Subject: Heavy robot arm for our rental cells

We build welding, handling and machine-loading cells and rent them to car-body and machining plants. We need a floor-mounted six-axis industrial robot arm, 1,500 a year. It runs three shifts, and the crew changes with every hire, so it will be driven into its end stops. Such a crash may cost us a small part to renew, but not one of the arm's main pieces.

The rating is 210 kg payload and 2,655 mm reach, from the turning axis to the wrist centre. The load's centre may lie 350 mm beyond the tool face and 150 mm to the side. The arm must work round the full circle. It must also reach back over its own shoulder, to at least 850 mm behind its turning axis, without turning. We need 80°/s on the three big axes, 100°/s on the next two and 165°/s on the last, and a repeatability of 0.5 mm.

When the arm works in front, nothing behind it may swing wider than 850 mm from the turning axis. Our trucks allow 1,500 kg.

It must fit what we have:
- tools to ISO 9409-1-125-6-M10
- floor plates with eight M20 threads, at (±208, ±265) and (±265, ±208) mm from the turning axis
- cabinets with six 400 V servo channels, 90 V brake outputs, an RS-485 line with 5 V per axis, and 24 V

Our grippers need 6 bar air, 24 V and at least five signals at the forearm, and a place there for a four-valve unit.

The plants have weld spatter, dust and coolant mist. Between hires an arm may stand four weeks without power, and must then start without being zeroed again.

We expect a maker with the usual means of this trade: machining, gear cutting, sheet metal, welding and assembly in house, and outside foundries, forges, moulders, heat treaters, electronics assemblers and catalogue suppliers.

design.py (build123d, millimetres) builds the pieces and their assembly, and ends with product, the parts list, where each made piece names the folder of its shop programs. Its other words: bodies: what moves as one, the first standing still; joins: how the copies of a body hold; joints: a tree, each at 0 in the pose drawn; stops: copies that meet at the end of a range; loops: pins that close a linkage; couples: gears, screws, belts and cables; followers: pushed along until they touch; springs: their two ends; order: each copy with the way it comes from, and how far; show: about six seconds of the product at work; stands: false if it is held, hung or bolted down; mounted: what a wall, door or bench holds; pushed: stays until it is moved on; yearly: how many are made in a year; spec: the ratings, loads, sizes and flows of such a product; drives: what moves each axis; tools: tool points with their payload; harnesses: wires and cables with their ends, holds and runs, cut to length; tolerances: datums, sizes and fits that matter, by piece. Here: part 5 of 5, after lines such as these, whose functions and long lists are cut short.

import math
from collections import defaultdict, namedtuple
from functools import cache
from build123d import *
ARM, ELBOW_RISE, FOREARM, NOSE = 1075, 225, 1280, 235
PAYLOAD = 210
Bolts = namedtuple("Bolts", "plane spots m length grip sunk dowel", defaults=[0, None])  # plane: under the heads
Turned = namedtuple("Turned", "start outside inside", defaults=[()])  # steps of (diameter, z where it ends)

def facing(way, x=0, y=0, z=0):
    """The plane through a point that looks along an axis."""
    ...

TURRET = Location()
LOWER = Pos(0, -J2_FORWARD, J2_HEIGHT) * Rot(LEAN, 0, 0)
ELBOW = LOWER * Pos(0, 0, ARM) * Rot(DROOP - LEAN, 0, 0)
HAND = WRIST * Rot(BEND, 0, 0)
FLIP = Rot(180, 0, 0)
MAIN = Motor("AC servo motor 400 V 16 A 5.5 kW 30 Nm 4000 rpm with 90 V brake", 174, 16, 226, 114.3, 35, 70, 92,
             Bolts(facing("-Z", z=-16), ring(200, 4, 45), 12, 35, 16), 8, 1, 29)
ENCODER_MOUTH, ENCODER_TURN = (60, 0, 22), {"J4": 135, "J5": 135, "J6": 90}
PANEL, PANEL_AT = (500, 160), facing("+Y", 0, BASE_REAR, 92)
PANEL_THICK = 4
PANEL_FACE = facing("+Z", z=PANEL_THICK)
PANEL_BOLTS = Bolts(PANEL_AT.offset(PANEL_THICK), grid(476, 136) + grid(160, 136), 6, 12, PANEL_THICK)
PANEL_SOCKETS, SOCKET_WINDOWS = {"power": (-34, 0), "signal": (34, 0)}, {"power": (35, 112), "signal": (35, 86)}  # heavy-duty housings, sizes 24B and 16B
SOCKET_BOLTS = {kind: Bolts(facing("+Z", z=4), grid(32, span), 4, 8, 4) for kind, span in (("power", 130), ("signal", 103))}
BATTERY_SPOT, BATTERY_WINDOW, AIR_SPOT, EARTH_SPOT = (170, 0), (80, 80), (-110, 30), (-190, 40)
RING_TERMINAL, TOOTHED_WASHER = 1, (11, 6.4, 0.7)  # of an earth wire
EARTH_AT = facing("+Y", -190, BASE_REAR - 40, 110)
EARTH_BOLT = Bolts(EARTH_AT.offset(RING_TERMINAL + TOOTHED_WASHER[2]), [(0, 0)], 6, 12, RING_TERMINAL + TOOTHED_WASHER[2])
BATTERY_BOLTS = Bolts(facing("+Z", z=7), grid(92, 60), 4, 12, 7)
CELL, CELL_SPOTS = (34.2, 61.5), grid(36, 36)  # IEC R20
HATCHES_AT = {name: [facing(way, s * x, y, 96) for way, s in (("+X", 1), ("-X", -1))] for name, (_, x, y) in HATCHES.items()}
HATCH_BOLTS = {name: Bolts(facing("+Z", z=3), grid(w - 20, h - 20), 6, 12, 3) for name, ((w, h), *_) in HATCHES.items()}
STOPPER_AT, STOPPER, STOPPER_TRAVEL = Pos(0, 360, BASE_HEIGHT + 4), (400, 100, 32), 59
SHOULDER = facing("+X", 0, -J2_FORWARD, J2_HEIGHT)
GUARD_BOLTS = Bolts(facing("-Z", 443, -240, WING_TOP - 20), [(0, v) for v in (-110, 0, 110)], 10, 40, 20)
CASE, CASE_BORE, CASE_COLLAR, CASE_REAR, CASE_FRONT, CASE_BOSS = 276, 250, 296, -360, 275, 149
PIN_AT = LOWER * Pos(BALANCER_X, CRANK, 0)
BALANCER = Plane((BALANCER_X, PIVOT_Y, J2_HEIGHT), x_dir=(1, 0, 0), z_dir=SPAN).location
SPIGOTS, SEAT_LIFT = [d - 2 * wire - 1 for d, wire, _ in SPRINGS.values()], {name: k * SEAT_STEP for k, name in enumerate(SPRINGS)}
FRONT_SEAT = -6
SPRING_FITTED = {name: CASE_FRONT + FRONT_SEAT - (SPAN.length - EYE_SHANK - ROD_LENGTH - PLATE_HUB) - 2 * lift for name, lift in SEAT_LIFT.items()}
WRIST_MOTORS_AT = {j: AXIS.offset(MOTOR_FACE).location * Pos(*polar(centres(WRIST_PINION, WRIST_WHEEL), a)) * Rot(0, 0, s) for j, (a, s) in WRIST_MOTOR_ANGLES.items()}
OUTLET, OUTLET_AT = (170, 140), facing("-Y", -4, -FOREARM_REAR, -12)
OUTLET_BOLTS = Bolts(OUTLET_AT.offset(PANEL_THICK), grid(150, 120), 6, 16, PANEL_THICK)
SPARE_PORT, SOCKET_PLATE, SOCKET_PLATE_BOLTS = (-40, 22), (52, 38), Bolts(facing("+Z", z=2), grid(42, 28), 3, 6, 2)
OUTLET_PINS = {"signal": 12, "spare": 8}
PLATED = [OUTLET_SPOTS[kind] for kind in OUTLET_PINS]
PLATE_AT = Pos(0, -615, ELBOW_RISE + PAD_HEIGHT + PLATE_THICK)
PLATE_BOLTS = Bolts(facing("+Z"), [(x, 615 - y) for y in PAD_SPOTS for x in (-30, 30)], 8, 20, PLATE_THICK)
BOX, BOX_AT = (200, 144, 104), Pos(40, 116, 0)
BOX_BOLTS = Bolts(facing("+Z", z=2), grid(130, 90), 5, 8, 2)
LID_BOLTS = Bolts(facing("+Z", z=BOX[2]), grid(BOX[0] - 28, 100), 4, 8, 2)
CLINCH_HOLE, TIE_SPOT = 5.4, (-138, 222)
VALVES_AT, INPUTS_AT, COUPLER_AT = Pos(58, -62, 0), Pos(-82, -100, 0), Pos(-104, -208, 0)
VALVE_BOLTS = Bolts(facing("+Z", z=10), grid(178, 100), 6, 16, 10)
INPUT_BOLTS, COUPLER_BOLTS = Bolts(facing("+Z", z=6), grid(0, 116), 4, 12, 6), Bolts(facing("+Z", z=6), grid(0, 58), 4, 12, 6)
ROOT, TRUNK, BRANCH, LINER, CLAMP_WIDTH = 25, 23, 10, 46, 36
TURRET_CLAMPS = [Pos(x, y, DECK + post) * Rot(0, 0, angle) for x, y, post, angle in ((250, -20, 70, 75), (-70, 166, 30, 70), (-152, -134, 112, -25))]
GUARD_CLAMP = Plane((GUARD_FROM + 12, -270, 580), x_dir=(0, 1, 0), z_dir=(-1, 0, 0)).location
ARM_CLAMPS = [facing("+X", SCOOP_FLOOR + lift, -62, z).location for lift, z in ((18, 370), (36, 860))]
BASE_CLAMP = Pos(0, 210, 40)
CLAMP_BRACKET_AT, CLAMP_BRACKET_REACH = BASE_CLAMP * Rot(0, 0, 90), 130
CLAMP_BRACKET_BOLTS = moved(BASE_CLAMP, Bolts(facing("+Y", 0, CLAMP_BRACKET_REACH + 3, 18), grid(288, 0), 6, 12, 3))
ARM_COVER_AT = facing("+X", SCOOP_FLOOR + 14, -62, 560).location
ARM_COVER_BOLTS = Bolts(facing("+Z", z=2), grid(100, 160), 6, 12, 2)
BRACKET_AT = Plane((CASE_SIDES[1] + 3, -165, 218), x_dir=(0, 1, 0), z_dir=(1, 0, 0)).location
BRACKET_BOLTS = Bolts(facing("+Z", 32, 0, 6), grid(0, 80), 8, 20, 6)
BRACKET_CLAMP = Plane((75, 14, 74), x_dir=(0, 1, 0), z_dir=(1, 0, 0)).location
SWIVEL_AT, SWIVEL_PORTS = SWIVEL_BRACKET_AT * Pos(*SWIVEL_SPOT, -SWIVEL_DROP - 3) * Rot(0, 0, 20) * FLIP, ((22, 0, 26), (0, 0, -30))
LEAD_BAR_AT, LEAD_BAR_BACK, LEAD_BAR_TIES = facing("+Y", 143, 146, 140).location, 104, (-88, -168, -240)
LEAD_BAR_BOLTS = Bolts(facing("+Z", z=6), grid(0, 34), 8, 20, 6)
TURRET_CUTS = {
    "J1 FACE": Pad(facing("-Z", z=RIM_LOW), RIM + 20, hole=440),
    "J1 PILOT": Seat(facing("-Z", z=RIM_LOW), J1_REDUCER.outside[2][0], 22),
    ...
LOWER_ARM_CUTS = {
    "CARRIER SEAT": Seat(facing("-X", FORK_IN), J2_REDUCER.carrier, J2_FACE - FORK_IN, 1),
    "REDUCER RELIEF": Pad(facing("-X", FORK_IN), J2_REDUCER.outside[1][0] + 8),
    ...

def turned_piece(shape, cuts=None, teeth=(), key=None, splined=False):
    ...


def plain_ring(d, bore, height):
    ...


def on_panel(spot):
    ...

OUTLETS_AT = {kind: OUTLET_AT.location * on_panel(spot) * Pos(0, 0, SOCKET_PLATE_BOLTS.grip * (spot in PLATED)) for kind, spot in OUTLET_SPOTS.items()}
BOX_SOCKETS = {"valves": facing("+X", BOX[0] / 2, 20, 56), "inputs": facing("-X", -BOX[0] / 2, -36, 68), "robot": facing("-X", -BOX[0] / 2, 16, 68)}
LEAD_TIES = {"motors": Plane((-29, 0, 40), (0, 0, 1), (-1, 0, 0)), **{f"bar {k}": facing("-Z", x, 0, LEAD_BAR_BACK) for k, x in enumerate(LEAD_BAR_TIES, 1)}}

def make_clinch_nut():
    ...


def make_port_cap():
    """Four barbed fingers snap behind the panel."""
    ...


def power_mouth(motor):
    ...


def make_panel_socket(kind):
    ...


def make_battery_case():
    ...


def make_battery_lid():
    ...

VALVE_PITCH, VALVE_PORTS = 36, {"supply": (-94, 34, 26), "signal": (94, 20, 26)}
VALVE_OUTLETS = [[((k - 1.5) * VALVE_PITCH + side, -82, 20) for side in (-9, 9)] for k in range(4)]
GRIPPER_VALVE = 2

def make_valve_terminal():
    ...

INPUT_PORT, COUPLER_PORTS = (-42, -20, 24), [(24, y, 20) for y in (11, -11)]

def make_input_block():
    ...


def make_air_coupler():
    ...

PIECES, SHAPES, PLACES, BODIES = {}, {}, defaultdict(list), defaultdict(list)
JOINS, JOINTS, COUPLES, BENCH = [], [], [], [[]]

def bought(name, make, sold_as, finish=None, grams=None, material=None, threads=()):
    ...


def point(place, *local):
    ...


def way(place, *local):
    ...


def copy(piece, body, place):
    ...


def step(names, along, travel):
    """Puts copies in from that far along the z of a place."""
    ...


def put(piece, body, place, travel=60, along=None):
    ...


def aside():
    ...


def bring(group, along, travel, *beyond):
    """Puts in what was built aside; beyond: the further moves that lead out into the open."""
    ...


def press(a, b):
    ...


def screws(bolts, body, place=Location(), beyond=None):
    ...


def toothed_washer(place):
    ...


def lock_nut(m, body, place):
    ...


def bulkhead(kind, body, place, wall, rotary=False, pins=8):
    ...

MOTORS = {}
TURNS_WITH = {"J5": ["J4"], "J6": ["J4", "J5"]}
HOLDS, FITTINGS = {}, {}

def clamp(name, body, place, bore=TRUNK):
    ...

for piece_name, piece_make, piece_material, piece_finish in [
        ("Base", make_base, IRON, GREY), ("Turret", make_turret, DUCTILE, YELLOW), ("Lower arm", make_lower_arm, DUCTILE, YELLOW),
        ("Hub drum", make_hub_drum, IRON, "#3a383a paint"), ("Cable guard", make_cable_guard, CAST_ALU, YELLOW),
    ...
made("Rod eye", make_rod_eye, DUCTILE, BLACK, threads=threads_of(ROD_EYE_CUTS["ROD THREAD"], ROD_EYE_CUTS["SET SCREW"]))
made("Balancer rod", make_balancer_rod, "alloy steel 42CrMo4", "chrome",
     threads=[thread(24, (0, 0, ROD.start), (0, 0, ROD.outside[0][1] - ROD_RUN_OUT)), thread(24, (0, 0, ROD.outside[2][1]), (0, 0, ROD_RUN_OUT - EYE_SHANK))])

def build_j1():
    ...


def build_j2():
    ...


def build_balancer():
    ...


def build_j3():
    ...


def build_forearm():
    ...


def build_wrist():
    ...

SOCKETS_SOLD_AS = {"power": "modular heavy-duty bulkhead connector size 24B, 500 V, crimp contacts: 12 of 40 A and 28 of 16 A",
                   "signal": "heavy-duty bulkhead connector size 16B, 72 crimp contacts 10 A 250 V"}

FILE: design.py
def build_fittings():
    for name, place in zip(("arm low", "arm high"), ARM_CLAMPS):
        clamp(name, "lower arm", LOWER * place)
    bar = put("Lead bar", "forearm", ELBOW * LEAD_BAR_AT)
    screws(LEAD_BAR_BOLTS, "forearm", ELBOW * LEAD_BAR_AT)
    for (name, plane), bundle in zip(LEAD_TIES.items(), (17, 14, 11, 11)):
        place = ELBOW * LEAD_BAR_AT * plane.location
        HOLDS[name] = {"tie": bar, "at": point(place, 0, 0, bundle / 2), "along": way(place, 1, 0, 0)}
    put("Elbow bracket", "forearm", ELBOW * BRACKET_AT, 20)
    screws(BRACKET_BOLTS, "forearm", ELBOW * BRACKET_AT)
    clamp("elbow", "forearm", ELBOW * BRACKET_AT * BRACKET_CLAMP)
    # These two clamps are closed round the loose harness in the open, and go in with it.
    aside()
    put("Cable guard", "turret", TURRET)
    clamp("guard", "turret", GUARD_CLAMP)
    bring("cable guard", SHOULDER.location, 150)
    screws(GUARD_BOLTS, "turret")
    aside()
    put("Clamp bracket", "base", CLAMP_BRACKET_AT)
    clamp("base", "base", BASE_CLAMP, ROOT)
    bring("base clamp", PANEL_AT.location, 130, (0, -15, 0), (0, 0, 140))
    screws(CLAMP_BRACKET_BOLTS, "base")
    HOLDS["guard"]["after"], HOLDS["base"]["after"] = "@cable guard", "@base clamp"
    toothed_washer(EARTH_AT.location)
    FITTINGS["earth"] = screws(EARTH_BOLT, "base")[0]
    put("Arm cable cover", "lower arm", LOWER * ARM_COVER_AT)
    screws(ARM_COVER_BOLTS, "lower arm", LOWER * ARM_COVER_AT)

    panel = PANEL_AT.location
    aside()
    put("Connector panel", "base", panel)
    for kind, spot in PANEL_SOCKETS.items():
        socket = bought(f"{kind.title()} socket", lambda kind=kind: make_panel_socket(kind), SOCKETS_SOLD_AS[kind], "aluminium", 2.7 * SOCKET_WINDOWS[kind][1], "aluminium")
        FITTINGS[kind] = put(socket, "base", panel * on_panel(spot), 30)
        screws(SOCKET_BOLTS[kind], "base", panel * on_panel(spot))
    FITTINGS["air"] = bulkhead("air", "base", panel * on_panel(AIR_SPOT), PANEL_THICK)
    FITTINGS["panel earth"] = screws(Bolts(PANEL_FACE, [EARTH_SPOT], 6, 16, 0), "base", panel)[0]
    toothed_washer(panel * Pos(*EARTH_SPOT) * FLIP)
    lock_nut(6, "base", panel * Pos(*EARTH_SPOT, -EARTH_BOLT.grip) * FLIP)
    at, holder = panel * on_panel(BATTERY_SPOT), "battery case for 4 D cells, 6 V, with 0.5 A fuse"
    FITTINGS["battery"] = put(bought("Battery case", make_battery_case, holder, "black plastic", 110, "ABS"), "base", at, 80)
    cell = bought("D cell", lambda: plain_ring(CELL[0], 0, CELL[1]), "alkaline cell LR20 1.5 V", "#b87a2c paint", 140, "steel")
    step([copy(cell, "base", at * Pos(*spot, 3 - CELL[1])) for spot in CELL_SPOTS], at, 70)
    put(bought("Battery lid", make_battery_lid, "lid of the " + holder, "black plastic", 35, "ABS"), "base", at, 10)
    screws(BATTERY_BOLTS, "base", at)
    bring("connector panel", panel, 80)
    screws(PANEL_BOLTS, "base")
    for name, sides in HATCHES_AT.items():
        for side in sides:
            put(name, "base", side.location, 20)
            screws(HATCH_BOLTS[name], "base", side.location)

    panel = ELBOW * OUTLET_AT.location
    aside()
    put("Outlet panel", "forearm", panel)
    for spot in PLATED:
        put("Socket plate", "forearm", panel * on_panel(spot), 10)
        screws(SOCKET_PLATE_BOLTS, "forearm", panel * on_panel(spot))
    for kind, place in OUTLETS_AT.items():
        FITTINGS[f"outlet {kind}"] = bulkhead(kind, "forearm", ELBOW * place, OUTLET_AT.to_local_coords(place.position).Z, pins=OUTLET_PINS.get(kind))
    cap = bought("Port cap", make_port_cap, "snap-in blanking cap for a 16.5 hole", "#d8d6d0 plastic", 2, "HDPE")
    JOINS.append([put(cap, "forearm", panel * on_panel(SPARE_PORT), 10), "Outlet panel-1", "snap"])
    bring("outlet panel", panel, 30)
    screws(OUTLET_BOLTS, "forearm", ELBOW)

    plate = ELBOW * PLATE_AT
    put("Valve plate", "forearm", plate)
    screws(PLATE_BOLTS, "forearm", plate)
    aside()
    box = put("Valve box", "forearm", plate * BOX_AT)
    for spot in LID_BOLTS.spots:
        press(put(bought("Clinch nut", make_clinch_nut, "CLINCH M4"), "forearm", plate * BOX_AT * Pos(*spot, BOX[2] - 2 * LID_BOLTS.grip) * FLIP, 6), box)
    bring("valve box", plate, 60)
    screws(BOX_BOLTS, "forearm", plate * BOX_AT)
    for name, side in BOX_SOCKETS.items():
        FITTINGS[f"box {name}"] = bulkhead("signal", "forearm", plate * BOX_AT * side.location, 2)
    put("Valve box lid", "forearm", plate * BOX_AT * Rot(0, 0, 90), 120)
    screws(LID_BOLTS, "forearm", plate * BOX_AT)
    FITTINGS["valves"] = put(bought("Valve terminal", make_valve_terminal, "valve terminal with four 5/2 valves, 24 V", "#c9c7c4 paint", 2600, "aluminium"), "forearm", plate * VALVES_AT)
    screws(VALVE_BOLTS, "forearm", plate * VALVES_AT)
    plug = bought("Blanking plug", lambda: turned_piece(Turned(-15, [(8, 0), (10, 12)])), "push-in blanking plug for 8 mm fittings", "black plastic", 2, "PA6")
    for outlet in (outlet for k, pair in enumerate(VALVE_OUTLETS) if k != GRIPPER_VALVE for outlet in pair):
        press(put(plug, "forearm", plate * VALVES_AT * facing("-Y", *outlet).location, 20), FITTINGS["valves"])
    FITTINGS["inputs"] = put(bought("Input block", make_input_block, "sensor distributor with six M12 ports and a two-wire bus", "#3a3a3e plastic", 260, "PA6"), "forearm", plate * INPUTS_AT)
    screws(INPUT_BOLTS, "forearm", plate * INPUTS_AT)
    FITTINGS["coupler"] = put(bought("Air coupler", make_air_coupler, "two-way push-in coupling block for 8 mm hose", "aluminium", 110, "aluminium"), "forearm", plate * COUPLER_AT)
    screws(COUPLER_BOLTS, "forearm", plate * COUPLER_AT)


for build in (build_j1, build_j2, build_balancer, build_j3, build_forearm, build_wrist, build_fittings):
    build()

# ================================================================ wiring
# All rails come from the controller's cabinet, through the two sockets of the base:
#   400 V three-phase, from six amplifier channels: at rated torque 16 A to each of J1 to J3 (4 mm2) and 6.7 A to each of J4 to J6 (1.5 mm2),
#     three times that while speeding up
#   90 V, 0.6 A from the amplifier's brake outputs to each brake, beside its motor's wires
#   5 V, 0.1 A and an RS-485 pair from the axis card to each encoder board; 6 V from the four cells keeps the count without power
#   24 V, 1.5 A and six inputs and outputs to the tool's sockets, and from there to the valve box
# The cabinet's two-channel stop circuit opens the amplifier's contactors and drops the brakes.
# J1 to J3 have the socket's 40 A contacts, the wrist motors and the brakes those of 16 A. The earth goes to a bare face of the base, and to the panel.
# Every low-voltage core lies in a screened pair with 600 V insulation. Each screen has a contact of its own in the signal socket, and ends on a contact and on the metal shell of its plug.
# The battery reaches each board through 1 kilohm in both poles, so its return closes no loop.
ENDS, RUNS, CABLES, WIRES, USED_PINS = {}, [], [], [], defaultdict(int)
MOTOR_CORES = [("U", "red"), ("V", "white"), ("PE", "green-yellow"), ("W", "black"), ("BRAKE+", "brown"), ("BRAKE-", "blue")]
ENCODER_CORES = [("+5V", "red", 0.1), ("0V", "black", 0.1), ("A", "green", 0.02), ("B", "yellow", 0.02)]
BATTERY_CORES = [("+6V", "pink", 0.001), ("BATTERY-", "grey", 0.001)]
TOOL_CORES = [("+24V", "red", 1.5), ("0V tool", "blue", 1.5), *[(f"IO{k + 1}", colour, 0.2) for k, colour in enumerate(("white", "brown", "green", "yellow", "grey", "pink"))]]
BOX_PINS = {"valves": (1, 2, 3, 4, 5, 6), "inputs": (1, 2, 7, 8)}
SPARE_CORES = [(f"AUX{k + 1}", colour, 2) for k, colour in enumerate(("brown", "white", "blue", "black"))]


def cable_end(on, by, place, at, out=(0, 0, 1), **more):
    return {"on": on, "by": by, "at": point(place, *at), "out": way(place, *out), **more}


def contact(socket):
    """The next free contact of a socket of the base."""
    USED_PINS[socket] += 1
    return USED_PINS[socket]


def core(net, end, size, colour, amps):
    WIRES.append([net, f"power.{contact('power')}", end, f"{size} mm2 {colour} PTFE flex 600 V", amps])


def pairs(cores, end, screen_pin, first_pin=1, start="signal", size=0.25):
    """Screened pairs from the signal socket, or from the battery's splices. In the plug two drain wires share a contact."""
    for k in range(0, len(cores), 2):
        pair = [(net, str(pin), *rest) for pin, (net, *rest) in enumerate(cores[k:k + 2], first_pin + k)] + [("SCREEN", str(screen_pin + k // 4), "bare 0.14 mm2", 0)]
        CABLES.append({"kind": f"2x{size} PTFE 600 V screened twisted pair robot cable", "d": 3, "from": start, "to": end,
                       "cores": [[net, str(contact(start) if start == "signal" else n), *rest] for n, (net, *rest) in enumerate(pair, 1)]})


def led(start, length, end, frame=Location(), points=(), cover=None):
    via = [start, length, *[point(frame, *p) for p in points], end]
    return {"via": via, "cover": cover} if cover else via

def wire_arm():
    panel = PANEL_AT.location
    for kind, spot in PANEL_SOCKETS.items():
        ENDS[kind] = cable_end("Connector panel-1", f"heavy-duty {40 if kind == 'power' else 72}", panel * on_panel(spot), (0, 0, -14), (0, 0, -1), drawn=FITTINGS[kind], amps=40 if kind == "power" else 10, mm2=4, keyed="coding pins")
    ENDS["air"] = cable_end(FITTINGS["air"], "fitting", panel * on_panel(AIR_SPOT), (0, 0, -16), (0, 0, -1))
    ENDS["battery"] = cable_end(FITTINGS["battery"], "lead", panel * on_panel(BATTERY_SPOT), (-20, 0, -CELL[1]), (0, 0, -1))
    ENDS["earth"] = cable_end(FITTINGS["earth"], "ring M6", EARTH_AT.location, (0, 0, TOOTHED_WASHER[2]), (1, 0, 0), row=way(panel))
    ENDS["panel earth"] = cable_end(FITTINGS["panel earth"], "ring M6", panel * Pos(*EARTH_SPOT), (0, 0, -TOOTHED_WASHER[2]), (1, 0, 0), row=way(panel, 0, 0, -1))
    for kind, place in OUTLETS_AT.items():
        name, at = f"outlet {kind}", (ELBOW * place, (0, 0, -16), (0, 0, -1))
        ENDS[name] = cable_end(FITTINGS[name], "fitting", *at) if kind == "air" else cable_end("Outlet panel-1", f"M12 {OUTLET_PINS[kind]}", *at, drawn=FITTINGS[name], fitted_in_place=True, keyed="labels")
    for j, unit in MOTORS.items():
        motor = unit["motor"]
        size, amps = (4, 16) if motor is MAIN else (1.5, 6.7)
        ENDS[f"{j} power"] = cable_end(unit["housing"], "M23 6", unit["place"], power_mouth(motor), (0, 0, motor.socket_way), keyed="labels and lengths")
        ENDS[f"{j} encoder"] = cable_end(unit["socket"], "M12 8", unit["rear"], ENCODER_MOUTH, (1, 0, 0), keyed="labels and lengths")
        for pin, (net, colour) in enumerate(MOTOR_CORES, 1):
            brake, earth = "BRAKE" in net, net == "PE"
            core(net if earth else f"{j} {net}", f"{j} power.{pin}", 0.5 if brake else size, colour, 0.6 if brake else 0 if earth else amps)
        pairs([(f"{j} {net}", *rest) for net, *rest in ENCODER_CORES], f"{j} encoder", 7)
        pairs(BATTERY_CORES, f"{j} encoder", 8, len(ENCODER_CORES) + 1, "splices")
    for j in WRIST_MOTORS_AT:
        ENDS[f"{j} encoder"]["exit"] = way(ELBOW, 0, 1, 0)  # angled toward the lead bar
    ENDS["splices"] = {"by": "splice", "at": [60, 312, 88], "along": [-0.5, -0.85, -0.15]}
    for pin, (net, colour, amps) in enumerate(BATTERY_CORES, 1):
        WIRES.append([net, f"splices.{pin}", f"battery.{pin}", f"0.25 mm2 {colour} PTFE flex 600 V", amps])
    WIRES.append(["SCREEN", f"signal.{contact('signal')}", "splices.3", "0.25 mm2 black PTFE flex 600 V", 0])
    for end in ("earth", "panel earth"):
        core("PE", f"{end}.1", 4, "green-yellow", 0)
    for end, size, cores in (("outlet signal", 0.25, TOOL_CORES), ("outlet spare", 0.34, SPARE_CORES)):
        pairs(cores, end, len(cores) + 1, size=size)
    for name, port, out in zip(("swivel in", "swivel out"), SWIVEL_PORTS, ((1, 0, 0), (0, 0, -1))):
        ENDS[name] = cable_end(FITTINGS["swivel"], "fitting", SWIVEL_AT, port, out)
    CABLES.extend({"kind": "grey PU hose 10x6.5", "d": 10, "from": start, "to": end} for start, end in (("air", "swivel in"), ("swivel out", "outlet air")))
    RUNS.extend([
        led("power", 255, "base", points=[(-50, 330, 104)], cover="ties"), led("signal", 250, "base", points=[(26, 330, 112)], cover="ties"),
        led("air", 272, "base", points=[(-80, 330, 95)]),
        led("battery", 130, "splices", points=[(110, 356, 90)]), led("splices", 130, "base"),
        led("power", 195, "earth", points=[(-80, 375, 108)]), led("power", 220, "panel earth", points=[(-75, 380, 50), (-120, 420, 42)]),
        led("base", 240, "swivel in", points=[(-30, 90, 36)]),
        led("base", 1195, "guard", points=[(12, 76, 54), (18, 0, 170), (14, 2, 350), (100, 14, 442), *[point(TURRET_CLAMPS[0], 4, y, LINER / 2) for y in (24, -24)], (372, -92, 443), (400, -215, 462)], cover="grey sleeve"),
        led("swivel out", 965, "guard", points=[(0, -30, 200), (2, -24, 370), (100, -10, 452), point(TURRET_CLAMPS[0], -12, 0, LINER / 2), (356, -104, 443), (388, -205, 470)]),
        led("base", 770, "J1", points=[(-14, 100, 44), (-10, 34, 96), (-6, 24, 170), (-6, 28, 280), (-6, 30, 400), (20, 90, 468), (0, 138, 420)], cover="grey sleeve"),
        led("base", 765, "J2", points=[(-24, 80, 60), (-28, -6, 170), (-26, -8, 370), (-48, -24, 462), (-116, -74, 488)], cover="grey sleeve"),
        led("J1", 215, "J1 power", points=[(-165, 168, 430)], cover="sleeve"), led("J1", 430, "J1 encoder", points=[(-170, 200, 440), (-187, 190, 660)], cover="sleeve"),
        led("J2", 265, "J2 power", points=[(-150, -225, 495), (-145, -298, 548)], cover="sleeve"), led("J2", 365, "J2 encoder", points=[(-230, -250, 490), (-360, -312, 522)], cover="sleeve"),
        led("guard", 485, "arm low", points=[(404, -285, 720), (400, -205, 845)], cover="grey sleeve"),
        led("arm low", 497, "arm high", LOWER, [(378, -62, 560)], "grey sleeve"),
        led("arm high", 700, "elbow", LOWER, [(450, -62, 960), (535, -120, 1020), (480, -215, 1050), (350, -245, 1080)], "grey sleeve"),
        led("elbow", 205, "shelf", ELBOW, [(145, -46, 229), (102, -52, 200)], "sleeve"), led("shelf", 200, "motors", ELBOW, [(100, 90, 154)], "sleeve"),
        led("shelf", 185, "bell", ELBOW, [(86, 78, 148)], "sleeve"), led("bell", 125, "J3 power", ELBOW, [(66, 109, 16)], "sleeve"),
        led("motors", 88, "bar 1", cover="sleeve"), led("bar 1", 82, "bar 2", cover="sleeve"), led("bar 2", 73, "bar 3", cover="sleeve"),
        led("motors", 150, "J6 power", ELBOW, [(88, 226, 178)], "sleeve"), led("motors", 235, "J6 encoder", ELBOW, [(118, 240, 215)], "sleeve"),
        led("bar 1", 135, "J4 encoder", ELBOW, [(4, 228, 112)], "sleeve"), led("bar 1", 175, "J5 encoder", ELBOW, [(0, 238, 195)], "sleeve"),
        led("bar 3", 125, "J4 power", ELBOW, [(-142, 220, 148)], "sleeve"), led("bar 3", 225, "J5 power", ELBOW, [(-150, 232, 225)], "sleeve"),
        led("bar 3", 255, "J3 encoder", ELBOW, [(-165, 200, 60)], "sleeve"),
        led("elbow", 455, "outlet signal", ELBOW, [(137, -62, 218), (66, -68, 176), (26, -62, 130), (40, -78, 72), (30, -140, 18)], "sleeve"),
        led("elbow", 490, "outlet spare", ELBOW, [(137, -60, 226), (70, -56, 174), (38, -52, 130), (54, -82, 68), (34, -135, -20)], "sleeve"),
        led("elbow", 510, "outlet air", ELBOW, [(137, -73, 228), (50, -78, 186), (12, -76, 126), (4, -80, 68), (-36, -135, -20)])])
    return {"name": "Arm", "after": HOLDS["elbow"]["by"], "ends": ENDS, "holds": HOLDS, "runs": RUNS, "wires": WIRES, "cables": CABLES}


def wire_valves():
    """The leads and hoses of the valve unit, and the wires in its box."""
    plate = ELBOW * PLATE_AT
    box = {name: cable_end(FITTINGS[f"box {name}"], "M12 8", plate * BOX_AT * side.location, (0, 0, 18), keyed="labels") for name, side in BOX_SOCKETS.items()}
    robot = {kind: cable_end(FITTINGS[f"outlet {kind}"], by, ELBOW * OUTLETS_AT[kind], (0, 0, 18)) for kind, by in (("signal", "M12 12"), ("air", "fitting"))}
    valve = lambda by, at, out: cable_end(FITTINGS["valves"], by, plate * VALVES_AT, at, out)
    yield {"name": "Valve feed", "ends": {**robot, "box": box["robot"], "supply": valve("fitting", VALVE_PORTS["supply"], (-1, 0, 0))},
           "holds": {"tie": {"tie": "Valve plate-1", "at": point(plate, *TIE_SPOT, 8), "along": way(plate, 0, 1, 0)}},
           "runs": [led("signal", 490, "tie", ELBOW, [(-20, -330, 40), (-130, -300, 180), (-138, -320, 310)]),
                    led("air", 500, "tie", ELBOW, [(-80, -300, -10), (-145, -305, 160), (-146, -325, 305)]),
                    led("tie", 145, "box", plate, [(-165, 165, 30)]), led("tie", 320, "supply", plate, [(-138, 80, 10), (-105, -12, 22)])],
           "cables": [{"kind": "8x0.25 screened cable", "d": 6.5, "from": "signal", "to": "box", "cores": [[net, str(k), str(k), *core] for k, (net, *core) in enumerate(TOOL_CORES, 1)]},
                      {"kind": "grey PU hose 10x6.5", "d": 10, "from": "air", "to": "supply"}]}
    inside = {name: cable_end("Valve box-1", "M12 8", plate * BOX_AT * side.location, (0, 0, -16), (0, 0, -1), drawn=FITTINGS[f"box {name}"], fitted_in_place=True, keyed="labels")
              for name, side in BOX_SOCKETS.items()}
    yield {"name": "Valve box", "after": f"Lock nut M20-{len(PLACES['Lock nut M20'])}", "ends": inside,
           "holds": {"fork": {"at": point(plate * BOX_AT, -35, 14, 65), "along": way(plate, 1, 0, 0), "body": "forearm"}},
           "runs": [led("robot", 52, "fork"), led("fork", 125, "valves"), led("fork", 135, "inputs", plate * BOX_AT, [(-8, -12, 64), (-40, -36, 66)])],
           "wires": [[net, f"robot.{pin}", f"{end}.{pin}", f"0.25 mm2 {colour}", amps] for end, pins in BOX_PINS.items()
                     for pin, (net, colour, amps) in enumerate(TOOL_CORES, 1) if pin in pins]}
    leads = [("Valve lead", "yellow sensor cable", 7, 530, box["valves"], valve("M12 8", VALVE_PORTS["signal"], (1, 0, 0)), [(275, 85, 45), (345, -70, 25), (320, -150, 15), (255, -80, 22)]),
             ("Input lead", "white sensor cable", 7, 270, box["inputs"], cable_end(FITTINGS["inputs"], "M12 8", plate * INPUTS_AT, INPUT_PORT, (-1, 0, 0)), [(-175, 30, 62), (-205, -75, 36)])]
    leads += [(f"Gripper hose {k + 1}", "orange PU hose 8x5", 8, 193 + 39 * k, valve("fitting", outlet, (0, -1, 0)), cable_end(FITTINGS["coupler"], "fitting", plate * COUPLER_AT, port, (1, 0, 0)),
               [(outlet[0] + 20, port[1] - 208, 22)]) for k, (outlet, port) in enumerate(zip(VALVE_OUTLETS[GRIPPER_VALVE], COUPLER_PORTS))]
    for name, kind, d, length, start, end, points in leads:
        yield {"name": name, "ends": {"a": start, "b": end}, "runs": [led("a", length, "b", plate, points)],
               "cables": [{"kind": kind, "d": d, "from": "a", "to": "b", **({} if "hose" in kind else {"amps": 0.5})}]}


HARNESSES = [wire_arm(), *wire_valves()]


def copies(piece):
    shape = SHAPES[piece]()
    return [place * shape for place in PLACES[piece]]


if __name__ == "__main__":
    assembly = Compound(children=[
        *copies("Base"),  # Base
        *copies("Swivel bracket"),  # Swivel bracket
        *copies("Air swivel"),  # Air swivel
        *copies("Lock nut M16"),  # Lock nut M16
        *copies("Screw M6x12"),  # Screw M6x12
        *copies("Grease nipple"),  # Grease nipple
        *copies("Dowel 16x40"),  # Dowel 16x40
        *copies("Crush ring"),  # Crush ring
        *copies("Stop pin"),  # Stop pin
        *copies("Stop housing"),  # Stop housing
        *copies("Screw M12x40"),  # Screw M12x40
        *copies("Stop sleeve"),  # Stop sleeve
        *copies("Cable pipe"),  # Cable pipe
        *copies("O-ring 105.5x2.5"),  # O-ring 105.5x2.5
        *copies("Screw M6x25"),  # Screw M6x25
        *copies("J1 reducer case"),  # J1 reducer case
        *copies("J1 reducer carrier"),  # J1 reducer carrier
        *copies("J1 reducer crank"),  # J1 reducer crank
        *copies("J1 reducer main bearing"),  # J1 reducer main bearing
        *copies("J1 reducer seal"),  # J1 reducer seal
        *copies("O-ring 452x2.5"),  # O-ring 452x2.5
        *copies("O-ring 377.5x2.5"),  # O-ring 377.5x2.5
        *copies("Dowel"),  # Dowel
        *copies("Screw M16x140"),  # Screw M16x140
        *copies("Centre gear"),  # Centre gear
        *copies("Centre wheel"),  # Centre wheel
        *copies("Screw M8x20"),  # Screw M8x20
        *copies("Bearing 6824 inner"),  # Bearing 6824 inner
        *copies("Bearing 6824 outer"),  # Bearing 6824 outer
        *copies("Turret"),  # Turret
        *copies("Screw M16x50"),  # Screw M16x50
        *copies("Lip seal 100x120x12"),  # Lip seal 100x120x12
        *copies("Pipe mouth"),  # Pipe mouth
        *copies("Vent plug"),  # Vent plug
        *copies("Dowel 12x30"),  # Dowel 12x30
        *copies("J1 dog"),  # J1 dog
        *copies("Screw M12x35"),  # Screw M12x35
        *copies("Clamp insert 38"),  # Clamp insert 38
        *copies("Cable saddle"),  # Cable saddle
        *copies("Clamp insert 10"),  # Clamp insert 10
        *copies("Main motor housing"),  # Main motor housing
        *copies("Main motor rotor"),  # Main motor rotor
        *copies("Main motor stator"),  # Main motor stator
        *copies("Main motor brake"),  # Main motor brake
        *copies("Main motor end cover"),  # Main motor end cover
        *copies("Main motor front bearing"),  # Main motor front bearing
        *copies("Main motor rear bearing"),  # Main motor rear bearing
        *copies("Encoder magnet"),  # Encoder magnet
        *copies("Encoder board"),  # Encoder board
        *copies("Encoder socket"),  # Encoder socket
        *copies("Encoder gasket"),  # Encoder gasket
        *copies("Screw M3x8"),  # Screw M3x8
        *copies("Encoder cap"),  # Encoder cap
        *copies("Screw M4x10"),  # Screw M4x10
        *copies("O-ring 119.5x2.5"),  # O-ring 119.5x2.5
        *copies("J1 pinion"),  # J1 pinion
        *copies("Screw M8x80"),  # Screw M8x80
        *copies("J2 reducer case"),  # J2 reducer case
        *copies("J2 reducer carrier"),  # J2 reducer carrier
        *copies("J2 reducer crank"),  # J2 reducer crank
        *copies("J2 reducer main bearing"),  # J2 reducer main bearing
        *copies("J2 reducer seal"),  # J2 reducer seal
        *copies("O-ring 354x2.5"),  # O-ring 354x2.5
        *copies("O-ring 207.5x2.5"),  # O-ring 207.5x2.5
        *copies("Screw M12x55"),  # Screw M12x55
        *copies("Buffer"),  # Buffer
        *copies("Lower arm"),  # Lower arm
        *copies("Hub drum"),  # Hub drum
        *copies("O-ring 20x2.5"),  # O-ring 20x2.5
        *copies("Screw M16x70"),  # Screw M16x70
        *copies("Input gear"),  # Input gear
        *copies("Screw M8x100"),  # Screw M8x100
        *copies("Front plate"),  # Front plate
        *copies("Guide bush"),  # Guide bush
        *copies("Screw M6x20"),  # Screw M6x20
        *copies("Lip seal 45x52x4"),  # Lip seal 45x52x4
        *copies("Balancer rod"),  # Balancer rod
        *copies("Rod eye"),  # Rod eye
        *copies("Set screw"),  # Set screw
        *copies("Plain bush 40x44x40"),  # Plain bush 40x44x40
        *copies("O-ring 40x2.5"),  # O-ring 40x2.5
        *copies("Outer spring"),  # Outer spring
        *copies("Middle spring"),  # Middle spring
        *copies("Inner spring"),  # Inner spring
        *copies("Spring plate"),  # Spring plate
        *copies("Spring guide"),  # Spring guide
        *copies("Spring pin"),  # Spring pin
        *copies("Nut M24"),  # Nut M24
        *copies("Balancer case"),  # Balancer case
        *copies("Flanged bush 40x44x26"),  # Flanged bush 40x44x26
        *copies("Dust ring"),  # Dust ring
        *copies("Pivot pin"),  # Pivot pin
        *copies("Screw M8x25"),  # Screw M8x25
        *copies("Rod pin"),  # Rod pin
        *copies("Rear cover"),  # Rear cover
        *copies("J3 reducer case"),  # J3 reducer case
        *copies("J3 reducer carrier"),  # J3 reducer carrier
        *copies("J3 reducer crank"),  # J3 reducer crank
        *copies("J3 reducer main bearing"),  # J3 reducer main bearing
        *copies("J3 reducer seal"),  # J3 reducer seal
        *copies("O-ring 286x2.5"),  # O-ring 286x2.5
        *copies("O-ring 82.5x2.5"),  # O-ring 82.5x2.5
        *copies("Elbow stop"),  # Elbow stop
        *copies("Elbow pad"),  # Elbow pad
        *copies("Elbow housing"),  # Elbow housing
        *copies("Hard washer"),  # Hard washer
        *copies("Screw M12x50"),  # Screw M12x50
        *copies("Breather"),  # Breather
        *copies("Tie mount"),  # Tie mount
        *copies("Screw M4x12"),  # Screw M4x12
        *copies("J4 wheel"),  # J4 wheel
        *copies("Lip seal 45x60x8"),  # Lip seal 45x60x8
        *copies("Bearing 6909 inner"),  # Bearing 6909 inner
        *copies("Bearing 6909 outer"),  # Bearing 6909 outer
        *copies("Bearing 6916 inner"),  # Bearing 6916 inner
        *copies("Bearing 6916 outer"),  # Bearing 6916 outer
        *copies("Bearing ring"),  # Bearing ring
        *copies("O-ring 146x2.5"),  # O-ring 146x2.5
        *copies("Circlip DIN 471 80x2.5"),  # Circlip DIN 471 80x2.5
        *copies("Lip seal 80x110x10"),  # Lip seal 80x110x10
        *copies("J5 wheel"),  # J5 wheel
        *copies("Lip seal 28x37x4"),  # Lip seal 28x37x4
        *copies("Bearing 6906 inner"),  # Bearing 6906 inner
        *copies("Bearing 6906 outer"),  # Bearing 6906 outer
        *copies("Bearing 6910 inner"),  # Bearing 6910 inner
        *copies("Bearing 6910 outer"),  # Bearing 6910 outer
        *copies("J6 wheel"),  # J6 wheel
        *copies("Sealing cap"),  # Sealing cap
        *copies("Forearm"),  # Forearm
        *copies("Screw M12x45"),  # Screw M12x45
        *copies("Lip seal 72x95x10"),  # Lip seal 72x95x10
        *copies("J6 shaft"),  # J6 shaft
        *copies("J6 stub"),  # J6 stub
        *copies("J5 shaft"),  # J5 shaft
        *copies("J5 stub"),  # J5 stub
        *copies("J4 shaft"),  # J4 shaft
        *copies("J4 stub"),  # J4 stub
        *copies("Wrist motor housing"),  # Wrist motor housing
        *copies("Wrist motor rotor"),  # Wrist motor rotor
        *copies("Wrist motor stator"),  # Wrist motor stator
        *copies("Wrist motor brake"),  # Wrist motor brake
        *copies("Wrist motor end cover"),  # Wrist motor end cover
        *copies("Wrist motor front bearing"),  # Wrist motor front bearing
        *copies("Wrist motor rear bearing"),  # Wrist motor rear bearing
        *copies("O-ring 115.5x2.5"),  # O-ring 115.5x2.5
        *copies("J4 pinion"),  # J4 pinion
        *copies("Screw M8x30"),  # Screw M8x30
        *copies("J5 pinion"),  # J5 pinion
        *copies("J6 pinion"),  # J6 pinion
        *copies("J4 reducer case"),  # J4 reducer case
        *copies("J4 reducer carrier"),  # J4 reducer carrier
        *copies("J4 reducer input"),  # J4 reducer input
        *copies("J4 reducer input seal"),  # J4 reducer input seal
        *copies("J4 reducer main bearing"),  # J4 reducer main bearing
        *copies("J4 reducer seal"),  # J4 reducer seal
        *copies("O-ring 206x2.5"),  # O-ring 206x2.5
        *copies("Screw M8x60"),  # Screw M8x60
        *copies("Wrist body"),  # Wrist body
        *copies("Bend pinion"),  # Bend pinion
        *copies("Needle bearing"),  # Needle bearing
        *copies("Twist pinion"),  # Twist pinion
        *copies("Shim 30"),  # Shim 30
        *copies("Bearing 7906 inner"),  # Bearing 7906 inner
        *copies("Bearing 7906 cage"),  # Bearing 7906 cage
        *copies("Bearing 7906 outer"),  # Bearing 7906 outer
        *copies("Locating ring"),  # Locating ring
        *copies("Circlip DIN 471 30x1.5"),  # Circlip DIN 471 30x1.5
        *copies("Cone screw"),  # Cone screw
        *copies("Shim 50"),  # Shim 50
        *copies("Neck sleeve"),  # Neck sleeve
        *copies("Circlip DIN 471 50x2"),  # Circlip DIN 471 50x2
        *copies("Lip seal 50x75x10"),  # Lip seal 50x75x10
        *copies("Screw M5x12"),  # Screw M5x12
        *copies("Screw M10x40"),  # Screw M10x40
        *copies("Stop pad"),  # Stop pad
        *copies("Bearing 6012 inner"),  # Bearing 6012 inner
        *copies("Bearing 6012 outer"),  # Bearing 6012 outer
        *copies("Lip seal 60x95x8"),  # Lip seal 60x95x8
        *copies("Bend housing"),  # Bend housing
        *copies("J5 reducer case"),  # J5 reducer case
        *copies("J5 reducer carrier"),  # J5 reducer carrier
        *copies("J5 reducer input"),  # J5 reducer input
        *copies("J5 reducer main bearing"),  # J5 reducer main bearing
        *copies("J5 reducer seal"),  # J5 reducer seal
        *copies("O-ring 182x2.5"),  # O-ring 182x2.5
        *copies("Shim 35"),  # Shim 35
        *copies("Bend mitre"),  # Bend mitre
        *copies("End washer 41"),  # End washer 41
        *copies("Screw M6x16"),  # Screw M6x16
        *copies("Screw M8x45"),  # Screw M8x45
        *copies("Screw M10x45"),  # Screw M10x45
        *copies("Bend cover"),  # Bend cover
        *copies("O-ring 147.5x2.5"),  # O-ring 147.5x2.5
        *copies("Cross shaft"),  # Cross shaft
        *copies("Key 6x6x16"),  # Key 6x6x16
        *copies("Twist mitre"),  # Twist mitre
        *copies("Shim 20"),  # Shim 20
        *copies("Bearing 6004 inner"),  # Bearing 6004 inner
        *copies("Bearing 6004 outer"),  # Bearing 6004 outer
        *copies("Spacer"),  # Spacer
        *copies("Cartridge"),  # Cartridge
        *copies("O-ring 58x2.5"),  # O-ring 58x2.5
        *copies("Side gear"),  # Side gear
        *copies("End washer 25"),  # End washer 25
        *copies("Idler pin"),  # Idler pin
        *copies("Idler"),  # Idler
        *copies("Circlip DIN 472 42x1.75"),  # Circlip DIN 472 42x1.75
        *copies("Side cover"),  # Side cover
        *copies("O-ring 169.5x1.5"),  # O-ring 169.5x1.5
        *copies("J6 reducer case"),  # J6 reducer case
        *copies("J6 reducer carrier"),  # J6 reducer carrier
        *copies("J6 reducer input"),  # J6 reducer input
        *copies("J6 reducer main bearing"),  # J6 reducer main bearing
        *copies("J6 reducer seal"),  # J6 reducer seal
        *copies("O-ring 158x2.5"),  # O-ring 158x2.5
        *copies("Tool flange"),  # Tool flange
        *copies("Tool screw"),  # Tool screw
        *copies("Clamp insert 23"),  # Clamp insert 23
        *copies("Lead bar"),  # Lead bar
        *copies("Elbow bracket"),  # Elbow bracket
        *copies("Cable guard"),  # Cable guard
        *copies("Clamp bracket"),  # Clamp bracket
        *copies("Clamp insert 25"),  # Clamp insert 25
        *copies("Toothed washer"),  # Toothed washer
        *copies("Arm cable cover"),  # Arm cable cover
        *copies("Connector panel"),  # Connector panel
        *copies("Power socket"),  # Power socket
        *copies("Screw M4x8"),  # Screw M4x8
        *copies("Signal socket"),  # Signal socket
        *copies("Air union"),  # Air union
        *copies("Nut M6"),  # Nut M6
        *copies("Battery case"),  # Battery case
        *copies("D cell"),  # D cell
        *copies("Battery lid"),  # Battery lid
        *copies("Base cover"),  # Base cover
        *copies("Box cover"),  # Box cover
        *copies("Outlet panel"),  # Outlet panel
        *copies("Socket plate"),  # Socket plate
        *copies("Screw M3x6"),  # Screw M3x6
        *copies("Tool socket 12"),  # Tool socket 12
        *copies("Lock nut M20"),  # Lock nut M20
        *copies("Tool socket"),  # Tool socket
        *copies("Port cap"),  # Port cap
        *copies("Valve plate"),  # Valve plate
        *copies("Valve box"),  # Valve box
        *copies("Clinch nut"),  # Clinch nut
        *copies("Screw M5x8"),  # Screw M5x8
        *copies("Valve box lid"),  # Valve box lid
        *copies("Valve terminal"),  # Valve terminal
        *copies("Blanking plug"),  # Blanking plug
        *copies("Input block"),  # Input block
        *copies("Air coupler"),  # Air coupler
    ])

RATINGS = {"J1": (4350, 12000, 95), "J2": (5390, 13400, 90), "J3": (4900, 12000, 95), "J4": (1450, 3600, 120), "J5": (1400, 3500, 120), "J6": (780, 1900, 190)}
SPRING_SEATS = {name: CASE_FRONT + FRONT_SEAT - lift for name, lift in SEAT_LIFT.items()}

product = {
    "name": "Six-axis industrial robot arm, 210 kg",
    "yearly": 1500,
    "pieces": PIECES,
    "bodies": dict(BODIES),
    "joins": JOINS,  # dowels are m6 in H7 and screws are set with thread locker
    # Shear dowels share a crash only if all are tight: their holes are reamed through both pieces, screwed together, which are then cleaned and marked as a pair.
    "tolerances": {"together": [["Stop housing", "Base"], ["J1 dog", "Turret"]]},
    # The ranges of J1 to J3 are the controller's; the stop pin, the two buffers and the elbow's pads meet 1 to 3 degrees past each end.
    "joints": sorted(JOINTS, key=lambda joint: (joint["name"] not in RATINGS, joint["name"] in RATINGS and joint["name"])),
    "couples": COUPLES,
    "followers": [{"joint": "J1 stopper", "between": ["Stop sleeve-1", "J1 dog-1"], "pushed": True}],
    "stops": [{"joint": "J1 stopper", "at": s * STOPPER_TRAVEL, "between": ["Stop pin-1", f"Crush ring-{k}"]} for k, s in ((1, -1), (2, 1))],
    "loops": [{"between": ["rod", "lower arm"], "at": point(PIN_AT), "axis": [1, 0, 0]}],
    "springs": [{"copy": f"{name}-1", "from": ["balancer", point(BALANCER, 0, 0, z)], "to": ["rod", point(BALANCER, 0, 0, z - SPRING_FITTED[name])]} for name, z in SPRING_SEATS.items()],
    "drives": [{"joint": j, "by": MOTORS[j]["by"], "rated": rated, "peak": peak, "speed": speed, "brake": True, **({"with": TURNS_WITH[j][-1]} if j in TURNS_WITH else {})}
               for j, (rated, peak, speed) in RATINGS.items()],
    "tools": [{"on": "Tool flange-1", "at": point(HAND, 0, -NOSE, 0), "payload_kg": PAYLOAD}],
    "harnesses": HARNESSES,
    "order": BENCH[0],  # the cable saddles stay loose until the harness lies in them
    "show": [{"move": {"J2": 75, "J3": 65, "J4": 90, "J5": 65}, "seconds": 1.3},
             {"move": {"J2": 100, "J3": 80, "J5": 58, "J6": 90}, "seconds": 0.8},
             {"move": {"J1": 100, "J2": 55, "J3": 85, "J5": 30, "J6": -90}, "seconds": 1.4},
             {"move": {"J2": 95, "J3": 125, "J4": 0, "J5": -60}, "seconds": 1.1},
             {"move": {"J1": 0, "J2": 0, "J3": 0, "J5": 0, "J6": 0}, "seconds": 1.6}],
    "stands": False,
    "mounted": ["Base-1"],
    "spec": {"grams": 1240000, "mates": [["Tool flange-1", "PCD 125"]],
             "loads": [{"on": "Tool flange-1", "newtons": round(9.81 * PAYLOAD), "way": [0, 0, -1], "at": point(HAND, 0, -NOSE, 0)}],
             "flows": [{"of": "air", "bar": 6, "in": point(PANEL_AT.location * on_panel(AIR_SPOT), 0, 0, 14),
                        "out": point(ELBOW * OUTLETS_AT["air"], 0, 0, 14), "bore": 6}]},
}
